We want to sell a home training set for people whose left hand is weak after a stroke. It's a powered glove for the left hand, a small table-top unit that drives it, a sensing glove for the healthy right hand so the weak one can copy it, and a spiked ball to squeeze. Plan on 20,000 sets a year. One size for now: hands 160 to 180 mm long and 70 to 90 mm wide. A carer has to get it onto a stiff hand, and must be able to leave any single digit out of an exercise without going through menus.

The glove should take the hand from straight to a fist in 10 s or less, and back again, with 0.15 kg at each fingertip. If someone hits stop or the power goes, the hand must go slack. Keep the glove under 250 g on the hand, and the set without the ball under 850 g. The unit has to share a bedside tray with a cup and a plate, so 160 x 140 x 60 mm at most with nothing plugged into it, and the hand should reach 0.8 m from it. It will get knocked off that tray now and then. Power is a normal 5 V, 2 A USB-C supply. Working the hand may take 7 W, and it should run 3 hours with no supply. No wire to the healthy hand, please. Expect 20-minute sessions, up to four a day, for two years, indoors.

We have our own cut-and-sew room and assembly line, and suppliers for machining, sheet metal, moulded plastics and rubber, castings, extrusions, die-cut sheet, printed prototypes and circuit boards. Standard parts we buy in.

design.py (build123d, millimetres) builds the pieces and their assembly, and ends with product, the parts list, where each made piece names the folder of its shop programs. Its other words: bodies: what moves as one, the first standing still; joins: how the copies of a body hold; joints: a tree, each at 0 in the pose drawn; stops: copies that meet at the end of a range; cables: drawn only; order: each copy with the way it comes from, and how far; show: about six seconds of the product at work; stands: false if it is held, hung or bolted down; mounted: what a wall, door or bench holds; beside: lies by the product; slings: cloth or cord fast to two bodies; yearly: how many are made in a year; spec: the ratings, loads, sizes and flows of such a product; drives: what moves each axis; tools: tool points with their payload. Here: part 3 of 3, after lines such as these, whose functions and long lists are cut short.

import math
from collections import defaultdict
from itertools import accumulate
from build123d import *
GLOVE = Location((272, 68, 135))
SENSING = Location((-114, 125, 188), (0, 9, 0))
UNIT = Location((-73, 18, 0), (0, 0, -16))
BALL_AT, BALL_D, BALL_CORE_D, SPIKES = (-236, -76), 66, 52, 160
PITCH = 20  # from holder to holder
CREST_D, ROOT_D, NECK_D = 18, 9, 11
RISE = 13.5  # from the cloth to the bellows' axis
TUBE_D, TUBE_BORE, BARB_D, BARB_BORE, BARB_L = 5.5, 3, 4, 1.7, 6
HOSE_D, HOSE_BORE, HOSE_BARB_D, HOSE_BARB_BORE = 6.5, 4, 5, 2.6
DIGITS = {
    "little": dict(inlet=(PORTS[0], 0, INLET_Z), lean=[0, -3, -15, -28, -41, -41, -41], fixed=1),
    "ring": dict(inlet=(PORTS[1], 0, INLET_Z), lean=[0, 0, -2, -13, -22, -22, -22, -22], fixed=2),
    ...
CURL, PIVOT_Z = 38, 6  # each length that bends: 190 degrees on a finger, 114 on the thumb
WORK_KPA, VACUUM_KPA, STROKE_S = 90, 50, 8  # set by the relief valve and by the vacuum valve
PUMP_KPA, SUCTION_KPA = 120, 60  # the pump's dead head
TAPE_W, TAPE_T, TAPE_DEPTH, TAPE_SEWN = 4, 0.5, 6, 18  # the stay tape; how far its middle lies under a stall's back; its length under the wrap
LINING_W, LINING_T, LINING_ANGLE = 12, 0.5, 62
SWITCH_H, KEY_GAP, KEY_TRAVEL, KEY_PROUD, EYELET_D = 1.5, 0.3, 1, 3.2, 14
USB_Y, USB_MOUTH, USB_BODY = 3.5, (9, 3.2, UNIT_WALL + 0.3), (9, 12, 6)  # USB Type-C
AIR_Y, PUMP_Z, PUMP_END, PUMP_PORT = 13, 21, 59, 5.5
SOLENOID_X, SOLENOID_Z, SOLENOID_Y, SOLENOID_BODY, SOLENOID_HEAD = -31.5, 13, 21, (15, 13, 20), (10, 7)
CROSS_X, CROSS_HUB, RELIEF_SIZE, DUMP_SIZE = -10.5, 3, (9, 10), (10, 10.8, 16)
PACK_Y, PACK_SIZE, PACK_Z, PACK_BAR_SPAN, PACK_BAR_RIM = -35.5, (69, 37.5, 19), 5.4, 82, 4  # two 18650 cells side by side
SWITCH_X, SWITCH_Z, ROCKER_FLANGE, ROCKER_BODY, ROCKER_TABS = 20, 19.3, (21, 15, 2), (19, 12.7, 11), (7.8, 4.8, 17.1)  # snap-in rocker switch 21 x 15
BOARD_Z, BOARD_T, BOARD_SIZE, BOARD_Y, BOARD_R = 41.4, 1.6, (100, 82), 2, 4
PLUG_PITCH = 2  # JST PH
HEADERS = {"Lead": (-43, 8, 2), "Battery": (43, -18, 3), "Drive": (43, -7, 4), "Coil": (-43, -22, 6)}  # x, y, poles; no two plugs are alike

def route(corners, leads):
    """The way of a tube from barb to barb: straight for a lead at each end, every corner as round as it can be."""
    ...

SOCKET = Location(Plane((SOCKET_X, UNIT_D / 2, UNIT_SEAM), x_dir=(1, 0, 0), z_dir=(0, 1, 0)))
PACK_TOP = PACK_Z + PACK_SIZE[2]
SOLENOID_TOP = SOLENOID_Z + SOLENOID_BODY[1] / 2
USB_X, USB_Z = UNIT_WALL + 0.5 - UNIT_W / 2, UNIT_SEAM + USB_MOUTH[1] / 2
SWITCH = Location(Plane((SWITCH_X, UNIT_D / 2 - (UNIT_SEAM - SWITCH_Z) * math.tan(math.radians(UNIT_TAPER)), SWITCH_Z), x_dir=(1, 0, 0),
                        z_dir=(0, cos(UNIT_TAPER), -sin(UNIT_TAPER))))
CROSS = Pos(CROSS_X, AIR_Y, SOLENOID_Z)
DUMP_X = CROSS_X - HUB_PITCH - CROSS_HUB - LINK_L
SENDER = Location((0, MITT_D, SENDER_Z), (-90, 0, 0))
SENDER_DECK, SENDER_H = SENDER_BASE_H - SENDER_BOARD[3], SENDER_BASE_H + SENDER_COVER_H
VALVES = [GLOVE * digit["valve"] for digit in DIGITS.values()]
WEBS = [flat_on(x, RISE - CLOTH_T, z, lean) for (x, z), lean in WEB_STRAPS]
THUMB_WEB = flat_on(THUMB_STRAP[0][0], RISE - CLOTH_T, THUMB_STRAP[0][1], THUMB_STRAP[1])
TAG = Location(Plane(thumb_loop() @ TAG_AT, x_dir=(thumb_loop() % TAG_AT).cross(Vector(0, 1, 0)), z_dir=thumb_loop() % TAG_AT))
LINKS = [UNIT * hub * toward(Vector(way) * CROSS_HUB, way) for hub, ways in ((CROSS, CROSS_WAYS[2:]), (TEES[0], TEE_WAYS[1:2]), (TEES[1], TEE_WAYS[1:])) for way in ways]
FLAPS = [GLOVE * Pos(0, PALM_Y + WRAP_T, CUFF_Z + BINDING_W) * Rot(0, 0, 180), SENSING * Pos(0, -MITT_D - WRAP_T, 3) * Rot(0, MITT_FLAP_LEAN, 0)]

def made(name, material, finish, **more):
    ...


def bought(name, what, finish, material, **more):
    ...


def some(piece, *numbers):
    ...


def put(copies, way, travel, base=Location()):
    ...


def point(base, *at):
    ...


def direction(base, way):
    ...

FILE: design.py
BLACK_CLOTH, BLUE_CLOTH, BLACK, BLUE, WHITE = "#141414 fabric", "#2428c8 fabric", "#161616 plastic", "#2420d0 plastic", "white plastic"
STOPCOCK = "venting stopcock with 3 mm barbs, quarter turn between stops, greased friction plug with vent flat to drawing"
pieces = {}
for name in ("Back wrap", "Palm wrap", "Wrist flap", "Flap binding", "Hook patch", "Manifold pad", "Sensing back", "Sensing palm", "Sender pocket"):
    pieces |= made(name, "fabric", BLACK_CLOTH)
for name in ("Knuckle panel", "Thumb root", "Web strap", "Thumb strap"):
    pieces |= made(name, "fabric", BLUE_CLOTH)
for name in ("Little root", "Little arch", "Knuckle cap", "Index cap", "Knuckle arch", "Finger sleeve", "Finger pocket", "Finger pad",
             "Thumb sleeve", "Thumb pocket", "Thumb pad"):
    pieces |= made(name, "fabric", BLUE_CLOTH, flexible=True)
pieces |= bought("Seam lining", f"knit lining tape {LINING_W} x {LINING_T}, cut to length", BLUE_CLOTH, "fabric", flexible=True)
for name in (*(f"{digit.title()} stay" for digit in DIGITS), "Stay tape", "Finger bow", "Thumb bow"):
    pieces |= bought(name, f"woven polyester stay tape {TAPE_W} x {TAPE_T}, non-stretch, 250 N", "#3c48dc fabric", "fabric", flexible=True)
for name in (*(f"{digit.title()} bellows" for digit in DIGITS), "Kinked bellows", "Knuckle bellows", "Bellows", "Bellows tip"):
    pieces |= bought(name, f"pneumatic finger bellows {CREST_D} mm, one-piece blown TPU 90A with closed tip and 3 mm spout", "#1a1a1a rubber", "TPU", flexible=True)
for name, (_, _, poles) in HEADERS.items():
    pieces |= bought(f"{name} socket", f"JST PH header B{poles}B-PH-K, 2 A", WHITE, "PA6", grams=poles / 20)
    pieces |= bought(f"{name} plug", f"JST PH plug PHR-{poles} with crimp contacts, 2 A", WHITE, "PA6", grams=poles / 20)
for name in ("Holder", "Holder cap", "Air socket"):
    pieces |= made(name, "acetal (POM)", BLACK)
for name in ("Inlet", "Tip bracket", "Distributor", "Distributor lid"):
    pieces |= made(name, "ABS", BLACK)
for name in ("Manifold base", "Manifold cover", "Lower shell", "Sender base", "Sender cover"):
    pieces |= made(name, "ABS", "#202022 plastic")
for name in ("Pump saddle", "Valve bar", "Battery bar"):
    pieces |= made(name, "ABS", WHITE)
for name in ("Finger tube", "Middle tube", "Manifold tube", "Thumb tube"):
    pieces |= bought(name, "black silicone tube 3 x 5.5", "black rubber", "silicone", tube=TUBE_D)
for name in ("Link tube", "Solenoid tube", "Pressure tube", "Suction tube", "Socket tube"):
    pieces |= bought(name, "silicone tube 3 x 5.5", "#d8d8d0 rubber", "silicone", tube=TUBE_D)

pieces |= {
    **made("Tab facing", "fabric", BLUE_CLOTH, folder="hook_patch"),
    **made("Tag", "PP", WHITE),
    **made("Hose plug", "acetal (POM)", WHITE),
    **made("Upper shell", "ABS", BLUE),
    **made("Top panel", "PC", "#101014 smoked plastic"),
    **made("Pump sleeve", "rubber EPDM", "black rubber"),
    **made("Battery pad", "foam", "dark grey foam"),
    **made("Valve pad", "foam", "dark grey foam"),
    **made("End pad", "foam", "dark grey foam", folder="valve_pad"),
    **made("Sender key", "silicone", "grey rubber"),
    **made("Control board", "FR4", "green"),
    **made("Sender board", "FR4", "green"),
    **bought("Valve body", STOPCOCK, "#e4e4e4 plastic", "PP", grams=0.7),
    **bought("Valve handle", STOPCOCK, WHITE, "acetal (POM)", grams=0.9),
    **bought("Hose", "black silicone hose 4 x 6.5", "black rubber", "silicone", tube=HOSE_D),
    **bought("Pump", f"diaphragm air and vacuum pump, 370 motor 4.5 V 2.7 W, 2.5 L/min, +{PUMP_KPA} / -{SUCTION_KPA} kPa", "zinc steel", "steel", grams=62),
    **bought("Solenoid valve", "3/2 solenoid air and vacuum valve 4.5 V 1 W, 150 kPa, side port common, front port normally closed", "zinc steel", "steel", grams=16),
    **bought("Dump valve", "2/2 solenoid exhaust valve, normally open, 4.5 V 0.4 W, 150 kPa", "zinc steel", "steel", grams=7),
    **bought("Cross", "barbed four-way fitting with side outlet for 3 mm tube", WHITE, "PP", grams=0.5),
    **bought("Relief valve", f"spring relief valve {WORK_KPA} kPa with 3 mm barb", WHITE, "acetal (POM)", grams=1.5),
    **bought("Tee", "barbed tee fitting for 3 mm tube", WHITE, "PP", grams=0.3),
    **bought("Vacuum valve", f"spring vacuum relief valve -{VACUUM_KPA} kPa with 3 mm barb", BLACK, "acetal (POM)", grams=1.5),
    **bought("Battery", "lithium-ion pack, two 18650 in parallel, 3.7 V 6000 mAh, with protection circuit and thermistor", "#2a6fd0 plastic", "PVC", grams=100),
    **bought("Power socket", "USB-C power socket 5 V 2 A with CC resistors and two leads", "zinc steel", "steel", grams=2),
    **bought("Display", "segment LCD module 62 x 32 with backlight and I2C driver, 3.3 V 20 mA", "#30343a plastic", "glass", grams=20),
    **bought("Key spring", "touch key spring 10 across, 9 free, 0.5 wire", "nickel", "spring steel", grams=0.3),
    **bought("Ball", f"spiked massage ball {BALL_D} mm, hollow soft PVC", "#4cc3f0 plastic", "PVC", grams=30, prop=True),
    "Power switch": {"bought": "SWITCH rocker", "finish": BLACK},
    "O-ring": {"bought": "ORING 5x1.5"},
    "Foot": {"bought": "FOOT 10x3"},
    "Small screw": {"bought": "TAPPING 2.2x6.5"},
    "Large screw": {"bought": "TAPPING 2.9x9.5"},
}

# Pressure on a bellows' mean section pushes two holders apart, and the stall bends about its stay tape, level with the wearer's joints.
# The lengths behind the knuckles push against the wrap, which the back of the hand keeps flat; they count as part of the frame
# The torque falls as the pleats draw out. The peak is that on a straight digit; the rating holds up to the grip, where thumb and index finger are 3 apart;
# a full curl still leaves 0.03 N m. Held straight, a length stays in line up to 105 kPa.
# Suction opens a fist with 0.22 N m, and a nearly straight digit with 0.05. There the flanges butt against each other and the tape holds them together:
# they take the pull, and the finger isn't bent backward.
GRIP, ARM = 25, RISE + TAPE_DEPTH
BELLOWS_GIVES, CLOTH_TAKES = {0: 290, GRIP: 163, CURL: 43}, 13  # N mm about a hinge at the working pressure; N mm at a full curl


def net_torque(angle):
    """N m left for the finger."""
    return math.floor((BELLOWS_GIVES[angle] - CLOTH_TAKES * angle / CURL) / 10) / 100


UP, DOWN, BACK, PALM = (0, 0, 1), (0, 0, -1), (0, -1, 0), (0, 1, 0)
bodies, joints, stops, drives, slings, joins, tools, flows = {"frame": ["Back wrap-1"]}, [], [], [], [], [], [], []
stall_steps, holder_steps, bellows_steps = [], [], []
FINGER_TUBES = [*some("Finger tube", 1, 2), "Middle tube-1", *some("Finger tube", 3, 4)]
for n, (name, digit) in enumerate(DIGITS.items(), 1):
    fixed, lengths, holders, caps, cloth, linings = (digit[key] for key in ("fixed", "bellows", "holders", "caps", "cloth", "linings"))
    base = {"thumb": "Thumb root-1", "little": "Back wrap-1"}.get(name, "Knuckle panel-1")
    tapes = [digit["stay"], *digit["tapes"]]
    under = ["Back wrap-1"] * 2 + [base] * (fixed - 1) + cloth
    joins += [[a, b, "sew"] for a, b in (*zip(holders, under), *zip([base, *cloth], cloth), *zip(holders[fixed:], cloth), *zip(linings, cloth), *zip(linings, cloth[1:]))]
    joins += [[a, b, "sew"] for parts, b in zip(tapes[-len(cloth):], cloth) for a in parts] + [[digit["pad"], cloth[-1], "sew"], [tapes[0][0], "Back wrap-1", "sew"]]
    if name == "thumb":
        joins += [[part, base, "sew"] for part in tapes[1]] + [[tapes[1][1], "Palm wrap-1", "sew"]]
    joins += [[a, b, "snap"] for a, b in (*zip(caps, holders[1:]), (lengths[0], holders[0]), (lengths[-1], holders[-1]))]
    on = "frame"
    for k, (piece, length, parts) in enumerate(zip(cloth, lengths[1:], tapes[-len(cloth):])):
        link, place, anchor = f"{name} {k + 1}", GLOVE * digit["lengths"][fixed + k], fixed + k + 1
        bodies[on] += [length]
        bodies[link] = [holders[anchor], *caps[anchor - 1:anchor], piece, *parts, *(linings[k:k + 1] or [digit["pad"]])]
        joints.append({"name": link, "type": "hinge", "on": on, "moves": link, "at": point(place, 0, ARM, PIVOT_Z), "axis": direction(place, (-1, 0, 0)),
                      "range": [0, CURL], "flexes": piece})
        stops.append({"joint": link, "at": 0, "between": holders[anchor - 1:anchor + 1]})
        drives.append({"joint": link, "by": [length, piece], "rated": net_torque(GRIP), "peak": net_torque(0), "speed": round(CURL / STROKE_S, 1)})
        slings += [[part, on, link] for part in (length, *parts)]
        on = link
    valve = f"{name} valve"
    bodies[valve] = [f"Valve handle-{n}"]
    joints.append({"name": valve, "type": "hinge", "on": "frame", "moves": valve, "at": point(VALVES[n - 1], 0, 0, 0), "axis": direction(VALVES[n - 1], (0, 1, 0)),
                  "range": [0, 90], "holds_by": [f"Valve body-{n}", f"Valve handle-{n}"]})
    feed = "Thumb tube-1" if name == "thumb" else f"Manifold tube-{n}"
    joins += [["Distributor-1", feed, "press"], [feed, f"Valve body-{n}", "press"], [f"Valve body-{n}", FINGER_TUBES[n - 1], "press"],
              [FINGER_TUBES[n - 1], lengths[0], "press"]]
    tools.append({"on": holders[-1], "at": point(GLOVE * digit["anchors"][-1], 0, RISE, 0), "payload_kg": 0.15})
    flows.append({"of": "air", "bar": WORK_KPA / 100, "in": point(UNIT * CROSS, 0, 0, 0), "out": point(GLOVE * digit["anchors"][-1], 0, 0, -PITCH / 2),
                 "open": {valve: 0}, "shut": {valve: 90}, "bore": 1.5})
    # The back of a stall takes its linings, anchors and tape while it lies open; the side seams and the pocket's pad close it
    anchors, laid = [GLOVE * place for place in digit["anchors"]], [GLOVE * place for place in digit["lengths"]]
    steps = [{"put": [cloth[-1]]}]
    for k in range(len(cloth) - 2, -1, -1):
        steps += [put(linings[k], PALM, 5, anchors[fixed + k + 1]), put(cloth[k], DOWN, 10, laid[fixed + k])]
    steps += [put("Thumb root-1", DOWN, 10, laid[fixed - 1])] * (name == "thumb")
    first = fixed - (name == "thumb")
    steps += [put(piece, BACK, 10, place) for piece, place in zip(holders[first + 1:], anchors[first + 1:])]
    steps += [*(put(parts, BACK, 15, laid[-1]) for parts in tapes[::-1]), put(digit["pad"], PALM, 15, laid[-1])]
    stall_steps += [{"group": f"{name} stall", "steps": steps}, put(f"@{name} stall", UP, 10, laid[first])]
    holder_steps += [put(piece, BACK, 10, place) for piece, place in zip(holders[:first + 1], anchors)]
    # The soft tube is popped through the inlet, laid into the holders and snapped into the tip bracket
    bellows_steps += [put(lengths[0], BACK, 25, anchors[1 if name == "thumb" else 0]), *(put(part, BACK, 25, place) for part, place in zip(lengths[1:], laid[fixed:])),
                      *(put(piece, BACK, 16, place) for piece, place in zip(caps, anchors[1:]))]

bodies["palm key"] = ["Sender key-1"]
joints.append({"name": "palm key", "type": "slide", "on": "frame", "moves": "palm key", "at": point(SENSING * SENDER, 0, 0, SENDER_H),
              "axis": direction(SENSING * SENDER, (0, 0, -1)), "range": [0, KEY_TRAVEL], "holds_by": "hand"})
stops += [{"joint": "palm key", "at": at, "between": ["Sender key-1", other]} for at, other in ((0, "Sender cover-1"), (KEY_TRAVEL, "Sender board-1"))]

joins += [[a + "-1", b + "-1", how] for a, b, how in (
    ("Back wrap", "Palm wrap", "sew"), ("Back wrap", "Knuckle panel", "sew"), ("Back wrap", "Thumb root", "sew"), ("Wrist flap", "Back wrap", "sew"),
    ("Thumb strap", "Back wrap", "sew"), ("Manifold pad", "Back wrap", "sew"), ("Manifold pad", "Manifold base", "glue"),
    ("Distributor", "Distributor lid", "glue"), ("Distributor", "Hose", "press"), ("Hose", "Hose plug", "press"), ("Tag", "Thumb tube", "snap"),
    ("Top panel", "Upper shell", "glue"), ("Battery pad", "Battery bar", "glue"), ("Pump sleeve", "Pump", "press"),
    ("Pump", "Pressure tube", "press"), ("Pump", "Suction tube", "press"), ("Pressure tube", "Solenoid valve", "press"), ("Tee", "Socket tube", "press"),
    ("Socket tube", "Air socket", "press"), ("Power switch", "Lower shell", "snap"), ("Hose plug", "Air socket", "snap"),
    ("Display", "Control board", "solder"), ("Sensing back", "Sensing palm", "sew"), ("Sender pocket", "Sensing palm", "sew"))]
joins += [["Wrist flap-2", "Sensing palm-1", "sew"], ["Suction tube-1", "Solenoid valve-2", "press"],
          *([piece, "Thumb strap-1", "sew"] for piece in ("Hook patch-3", "Tab facing-3", "Tab facing-4"))]
joins += [[f"Web strap-{n}", other, "sew"] for n in (1, 2) for other in ("Knuckle panel-1", f"Hook patch-{n}", f"Tab facing-{n}")]
LINKED = [("Cross-1", "Tee-1"), ("Cross-1", "Tee-2"), ("Tee-1", "Relief valve-1"), ("Tee-2", "Dump valve-1"), ("Tee-2", "Vacuum valve-1")]
joins += [[f"Link tube-{n}", other, "press"] for n, ends in enumerate(LINKED, 1) for other in ends]
joins += [[f"Solenoid tube-{n}", other, "press"] for n in (1, 2) for other in ("Cross-1", f"Solenoid valve-{n}")]
joins += [["Valve pad-3", other, "glue"] for other in ("Lower shell-1", "Dump valve-1")]
for n in (1, 2):
    joins += [[f"Valve pad-{n}", "Valve bar-1", "glue"], [f"End pad-{n}", "Lower shell-1", "glue"], [f"Flap binding-{n}", f"Wrist flap-{n}", "sew"]]
joins += [[f"Foot-{n}", "Lower shell-1", "glue"] for n in range(1, 5)] + [[f"Key spring-{n}", "Control board-1", "solder"] for n in range(1, 6)]
joins += [[f"{name} socket-1", other, how] for name in HEADERS for other, how in (("Control board-1", "solder"), (f"{name} plug-1", "press"))]

order = [
    {"put": ["Back wrap-1"]}, put("Knuckle panel-1", UP, 10), *stall_steps, *holder_steps, put("Palm wrap-1", PALM, 20),
    *({"group": f"flap {n}", "steps": [{"put": [f"Wrist flap-{n}"]}, put(f"Flap binding-{n}", (1, -1, 0), 10, place)]} for n, place in enumerate(FLAPS, 1)),
    put("@flap 1", (-1, 1, 0), 30),
    *(step for n, (strap, place) in enumerate(zip(("Web strap-1", "Web strap-2", "Thumb strap-1"), (*WEBS, THUMB_WEB)), 1)
      for step in ({"group": f"strap {n}", "steps": [{"put": [strap]}, put(f"Hook patch-{n}", BACK, 5), put(f"Tab facing-{n}", PALM, 5)]},
                   put(f"@strap {n}", (1, 0, 0), 170, place))),
    put("Tab facing-4", BACK, 5), *bellows_steps,
    *(step for n, place in enumerate(VALVES, 1) for step in (put(FINGER_TUBES[n - 1], DOWN, 10, place),
      put([f"Valve body-{n}", f"Valve handle-{n}"], DOWN, 10, place))),
    {"group": "manifold", "steps": [
        {"put": ["Distributor-1"]}, put("Distributor lid-1", BACK, 5), put(some("Manifold tube", 1, 2, 3, 4), UP, 10), put(["Thumb tube-1", "Hose-1"], DOWN, 10),
        put("Manifold base-1", PALM, 15), put("Manifold cover-1", BACK, 15), put(some("Small screw", 1, 2, 3), PALM, 15), put("Manifold pad-1", PALM, 5),
        put("Hose plug-1", DOWN, 10, UNIT * SOCKET), put("O-ring-1", DOWN, 6, UNIT * SOCKET), put("Tag-1", (1, 0, 0), 10, TAG)]},
    put("@manifold", DOWN, 10),
    {"group": "air set", "steps": [
        {"put": ["Cross-1"]}, put("Solenoid tube-1", PALM, 8, UNIT), put("Solenoid tube-2", BACK, 8, UNIT), put(some("Solenoid valve", 1, 2), (-1, 0, 0), 8, UNIT),
        put(["Pressure tube-1", "Suction tube-1"], UP, 8),
        *(put(piece, UP, 8, place) for n, ((_, end), place) in enumerate(zip(LINKED, LINKS), 1) for piece in (f"Link tube-{n}", end)),
        put("Socket tube-1", PALM, 7, UNIT), put("Air socket-1", PALM, 10, UNIT),
        put("Pump-1", (1, 0, 0), 10, UNIT), put("Pump sleeve-1", (1, 0, 0), 35, UNIT)]},
    {"group": "top", "steps": [
        {"put": ["Control board-1"]}, put(["Display-1", *some("Key spring", 1, 2, 3, 4, 5)], UP, 5),
        put([f"{name} socket-1" for name in HEADERS], DOWN, 5), put("Upper shell-1", UP, 30), put(some("Small screw", 4, 5, 6, 7), DOWN, 10), put("Top panel-1", UP, 5)]},
    {"group": "battery bar", "steps": [{"put": ["Battery bar-1"]}, put("Battery pad-1", DOWN, 5)]},
    {"group": "valve bar", "steps": [{"put": ["Valve bar-1"]}, put(some("Valve pad", 1, 2), DOWN, 5)]},
    {"group": "bottom", "steps": [
        {"put": ["Lower shell-1"]}, put(["Valve pad-3", "End pad-1", "End pad-2", "Power switch-1"], UP, 30), put("@air set", UP, 40),
        put(["Battery-1", "Power socket-1"], UP, 35), put("Pump saddle-1", UP, 25), put("@valve bar", UP, 25), put("@battery bar", UP, 15),
        put(some("Large screw", 1, 2, 3, 4, 5, 6), UP, 25)]},
    # The top lies face down behind the finished bottom, and the four plugs on the bottom's leads go in from above; it is then turned over and closed
    {"group": "wired top", "steps": [{"put": ["@top"]}, put([f"{name} plug-1" for name in HEADERS], DOWN, 8)]},
    {"group": "unit", "steps": [{"put": ["@bottom"]}, put("@wired top", UP, 25), put(some("Large screw", 7, 8, 9, 10), DOWN, 45), put(some("Foot", 1, 2, 3, 4), DOWN, 5)]},
    {**put("@unit", DOWN, 20, UNIT * SOCKET), "turn": {"at": point(UNIT * SOCKET, 0, 0, 0), "axis": direction(UNIT * SOCKET, UP), "angle": -90}},
    {"group": "sender", "steps": [{"put": ["Sender cover-1"]}, put("Sender key-1", BACK, 10), put("Sender board-1", BACK, 10), put("Sender base-1", BACK, 10),
     put(some("Small screw", 8, 9), BACK, 15)]},
    {"group": "sensing glove", "steps": [{"put": ["Sensing palm-1"]}, put("@sender", PALM, 10), put("Sender pocket-1", PALM, 20), put("Sensing back-1", BACK, 10),
     put("@flap 2", (1, -1, 0), 30)]},
    put("@sensing glove", UP, 20), put("Ball-1", UP, 20),
]


def pose(thumb, *fingers):
    """Each digit's lengths at one angle; the fingers from the little one on."""
    return {f"{name} {k + 1}": angle for (name, digit), angle in zip(DIGITS.items(), (*fingers, thumb)) for k in range(len(digit["cloth"]))}


def lead_way(name, core):
    """One core from a part's terminal, round its service loop, to its plug under the board."""
    header, pole, start, step, corners = LEADS[name]
    x, y, poles = HEADERS[header]
    y, beside = y + (pole + core - (poles - 1) / 2) * PLUG_PITCH, Vector(1, 1, 1) * 0.7 * CORE_D * core
    first = [Vector(start) + Vector(step) * core, Vector(corners[0]) + Vector(step) * core]
    return route([*first, *(Vector(at) + beside for at in corners[1:]), (x, y, LEAD_Z), (x, y, BOARD_Z - 8)], (0.2, 0.2))


def lead(name, core, colour):
    way = lead_way(name, core)
    count = round(way.length / 5)
    return {"d": CORE_D, "finish": colour + " plastic", "through": [["frame", point(UNIT, *(way @ (k / count))), direction(UNIT, way % (k / count))] for k in range(count + 1)]}


# Rails: USB 5 V 2 A (power socket, J1, fuse F1) feeds the charger U1 (0.5 A) and, through D1 and D9, VIN. Without USB, Q6 puts the pack on VIN
#   (3.7 V, 1.5 A; BT1: plus, minus, thermistor; fuse F2). The power switch (J4, poles 1 and 2) is the stop: it cuts VIN from all that follows, and only charging goes on.
#   Behind it the step-up U5 gives 4.5 V through D2 to VSYS (0.4 A) and through D8 to VMOTOR (0.6 A). U2 makes 3.3 V, 0.15 A, from VSYS.
# Pump, 0.6 A from VMOTOR: Q1 with flyback diode, J4, poles 3 and 4. On J2: dump valve, 0.09 A, Q5; pressure valve, 0.22 A, Q2; suction valve, 0.22 A, Q3. Buzzer: Q4.
# U3 reads the five key springs and the 433 MHz receiver U4, and drives the display; its power key and its watchdog shut Q1 to Q5.
# Air: the pump's outlet goes to the common port of the pressure valve, its inlet to that of the suction valve. To close the hand only the pressure valve is on,
#   and the pump draws through the suction valve's vent; to open it only the suction valve is on, and the pump blows through the pressure valve's vent.
#   A valve that is off shuts its end of the glove's line.
# The dump valve is held shut only during a session: switch, power key, watchdog, fuse or a flat pack let it open, and the glove goes slack.
#   A digit whose hand valve is shut vents past that valve's plug.
# Strokes are timed; however many hand valves are shut, the relief valve and the vacuum valve keep the line between +90 and -50 kPa.
# The sender runs on its own CR2032 and has no lead.
# Each lead's header and first pole, its first terminal and the step to the next, and the corners of its service loop. All are long enough for the top to lie
# face down on the bench behind the bottom, with the plugs in
COIL_X, CORE_D, LEAD_Z = SOLENOID_X - SOLENOID_HEAD[1] / 2 - 2.5, 1.2, 28.5
LEADS = {
    "usb": ("Lead", 0, (USB_X + USB_BODY[0], USB_Y + 1, USB_Z + 1.5), (0, -2, 0),
            [(-53, USB_Y + 1, USB_Z + 1.5), (-53, -14, 26), (-52, -41, 14), (-62, -38, 14), (-62, -18, 20), (-60, -8, 37), (-54, 2, 38), (-54, 40, 38), (-43, 40, LEAD_Z)]),
    "pack": ("Battery", 0, (PACK_SIZE[0] / 2, PACK_Y + 11, PACK_TOP - 8), (0, 2, 0),
             [(44, PACK_Y + 11, PACK_TOP - 8), (51, -40, 10), (60, -36, 10), (60, -8, 10), (50, -8, 12), (50, -32, 18), (59, -31, 20), (57, -18, LEAD_Z)]),
    "switch": ("Drive", 0, (SWITCH * Pos(0.4 - ROCKER_TABS[0] / 2, 0, -ROCKER_TABS[2])).position, (ROCKER_TABS[0] - 0.8, 0, 0),
               [(16.5, 33, 20), (27, 36, 10), (58, 44, 12), (58, 34, 39), (58, -42, 39), (49, -40, 36), (49, -26, 36), (52, -10, LEAD_Z)]),
    "pump": ("Drive", 2, (PUMP_END + 3, AIR_Y - 8.5, PUMP_Z), (0, 17, 0),
             [(PUMP_END + 3, AIR_Y - 8.5, 33), (63, -36, 32), (54, -40, 27), (54, -14, 25), (16, -14, 33), (16, -5, 34), (33, -6, LEAD_Z)]),
    "dump": ("Coil", 0, (DUMP_X - 9, AIR_Y, SOLENOID_Z + DUMP_SIZE[1] / 2), (0, 1.5, 0),
             [(DUMP_X - 9, AIR_Y, 24), (-62, 22, 26), (-60, 40, 26), (-53.5, 38, 32), (-53.5, -10, 33), (-62, -22, 33), (-60, -40, 30), (-52, -40, LEAD_Z), (-52, -27, LEAD_Z)]),
    "valve a": ("Coil", 2, (COIL_X, AIR_Y + SOLENOID_Y, SOLENOID_TOP), (1.5, 0, 0),
                [(COIL_X, AIR_Y + SOLENOID_Y, 31), (-39, -17, 35), (12, -17, 34), (22, -26, 35), (12, -36, 35), (-22, -26, 35), (-32, -23, LEAD_Z)]),
    "valve b": ("Coil", 4, (COIL_X, AIR_Y - SOLENOID_Y, SOLENOID_TOP), (1.5, 0, 0),
                [(COIL_X, AIR_Y - SOLENOID_Y, 24), (-34, -17, 25), (-4, -15, 25), (16, -9, 25), (18, -19, 27), (-24, -19, LEAD_Z)]),
}
cables = [lead(name, core, colour) for name in LEADS for core, colour in enumerate(("red", "black", "white")[:3 if name == "pack" else 2])]

product = {
    "name": "Pneumatic hand rehabilitation glove with pump unit",
    "yearly": 20000,
    "pieces": pieces, "bodies": bodies, "joins": joins, "joints": joints, "stops": stops, "drives": drives, "slings": slings, "tools": tools,
    "cables": cables, "order": order,
    "stands": False, "mounted": ["Back wrap-1", "Sensing back-1"], "beside": ["Ball-1"],
    "show": [
        {"move": {"palm key": KEY_TRAVEL, **pose(28, 34, 34, 34, 34)}, "seconds": 2},
        {"move": {"palm key": 0, **pose(0, 0, 0, 0, 0)}, "seconds": 1.5},
        {"move": {"little valve": 90, "ring valve": 90, "middle valve": 90}, "seconds": 0.7},
        {"move": pose(28, 0, 0, 0, 28), "seconds": 1.5},
        {"move": pose(0, 0, 0, 0, 0), "seconds": 1.2},
    ],
    "spec": {"grams": 735, "volts": 5, "watts": 7, "run_hours": 3, "flows": flows,
             "loads": [{"in": piece, "bar": PUMP_KPA / 100} for piece in ("Distributor-1", "Bellows-1", "Hose-1")]},
}
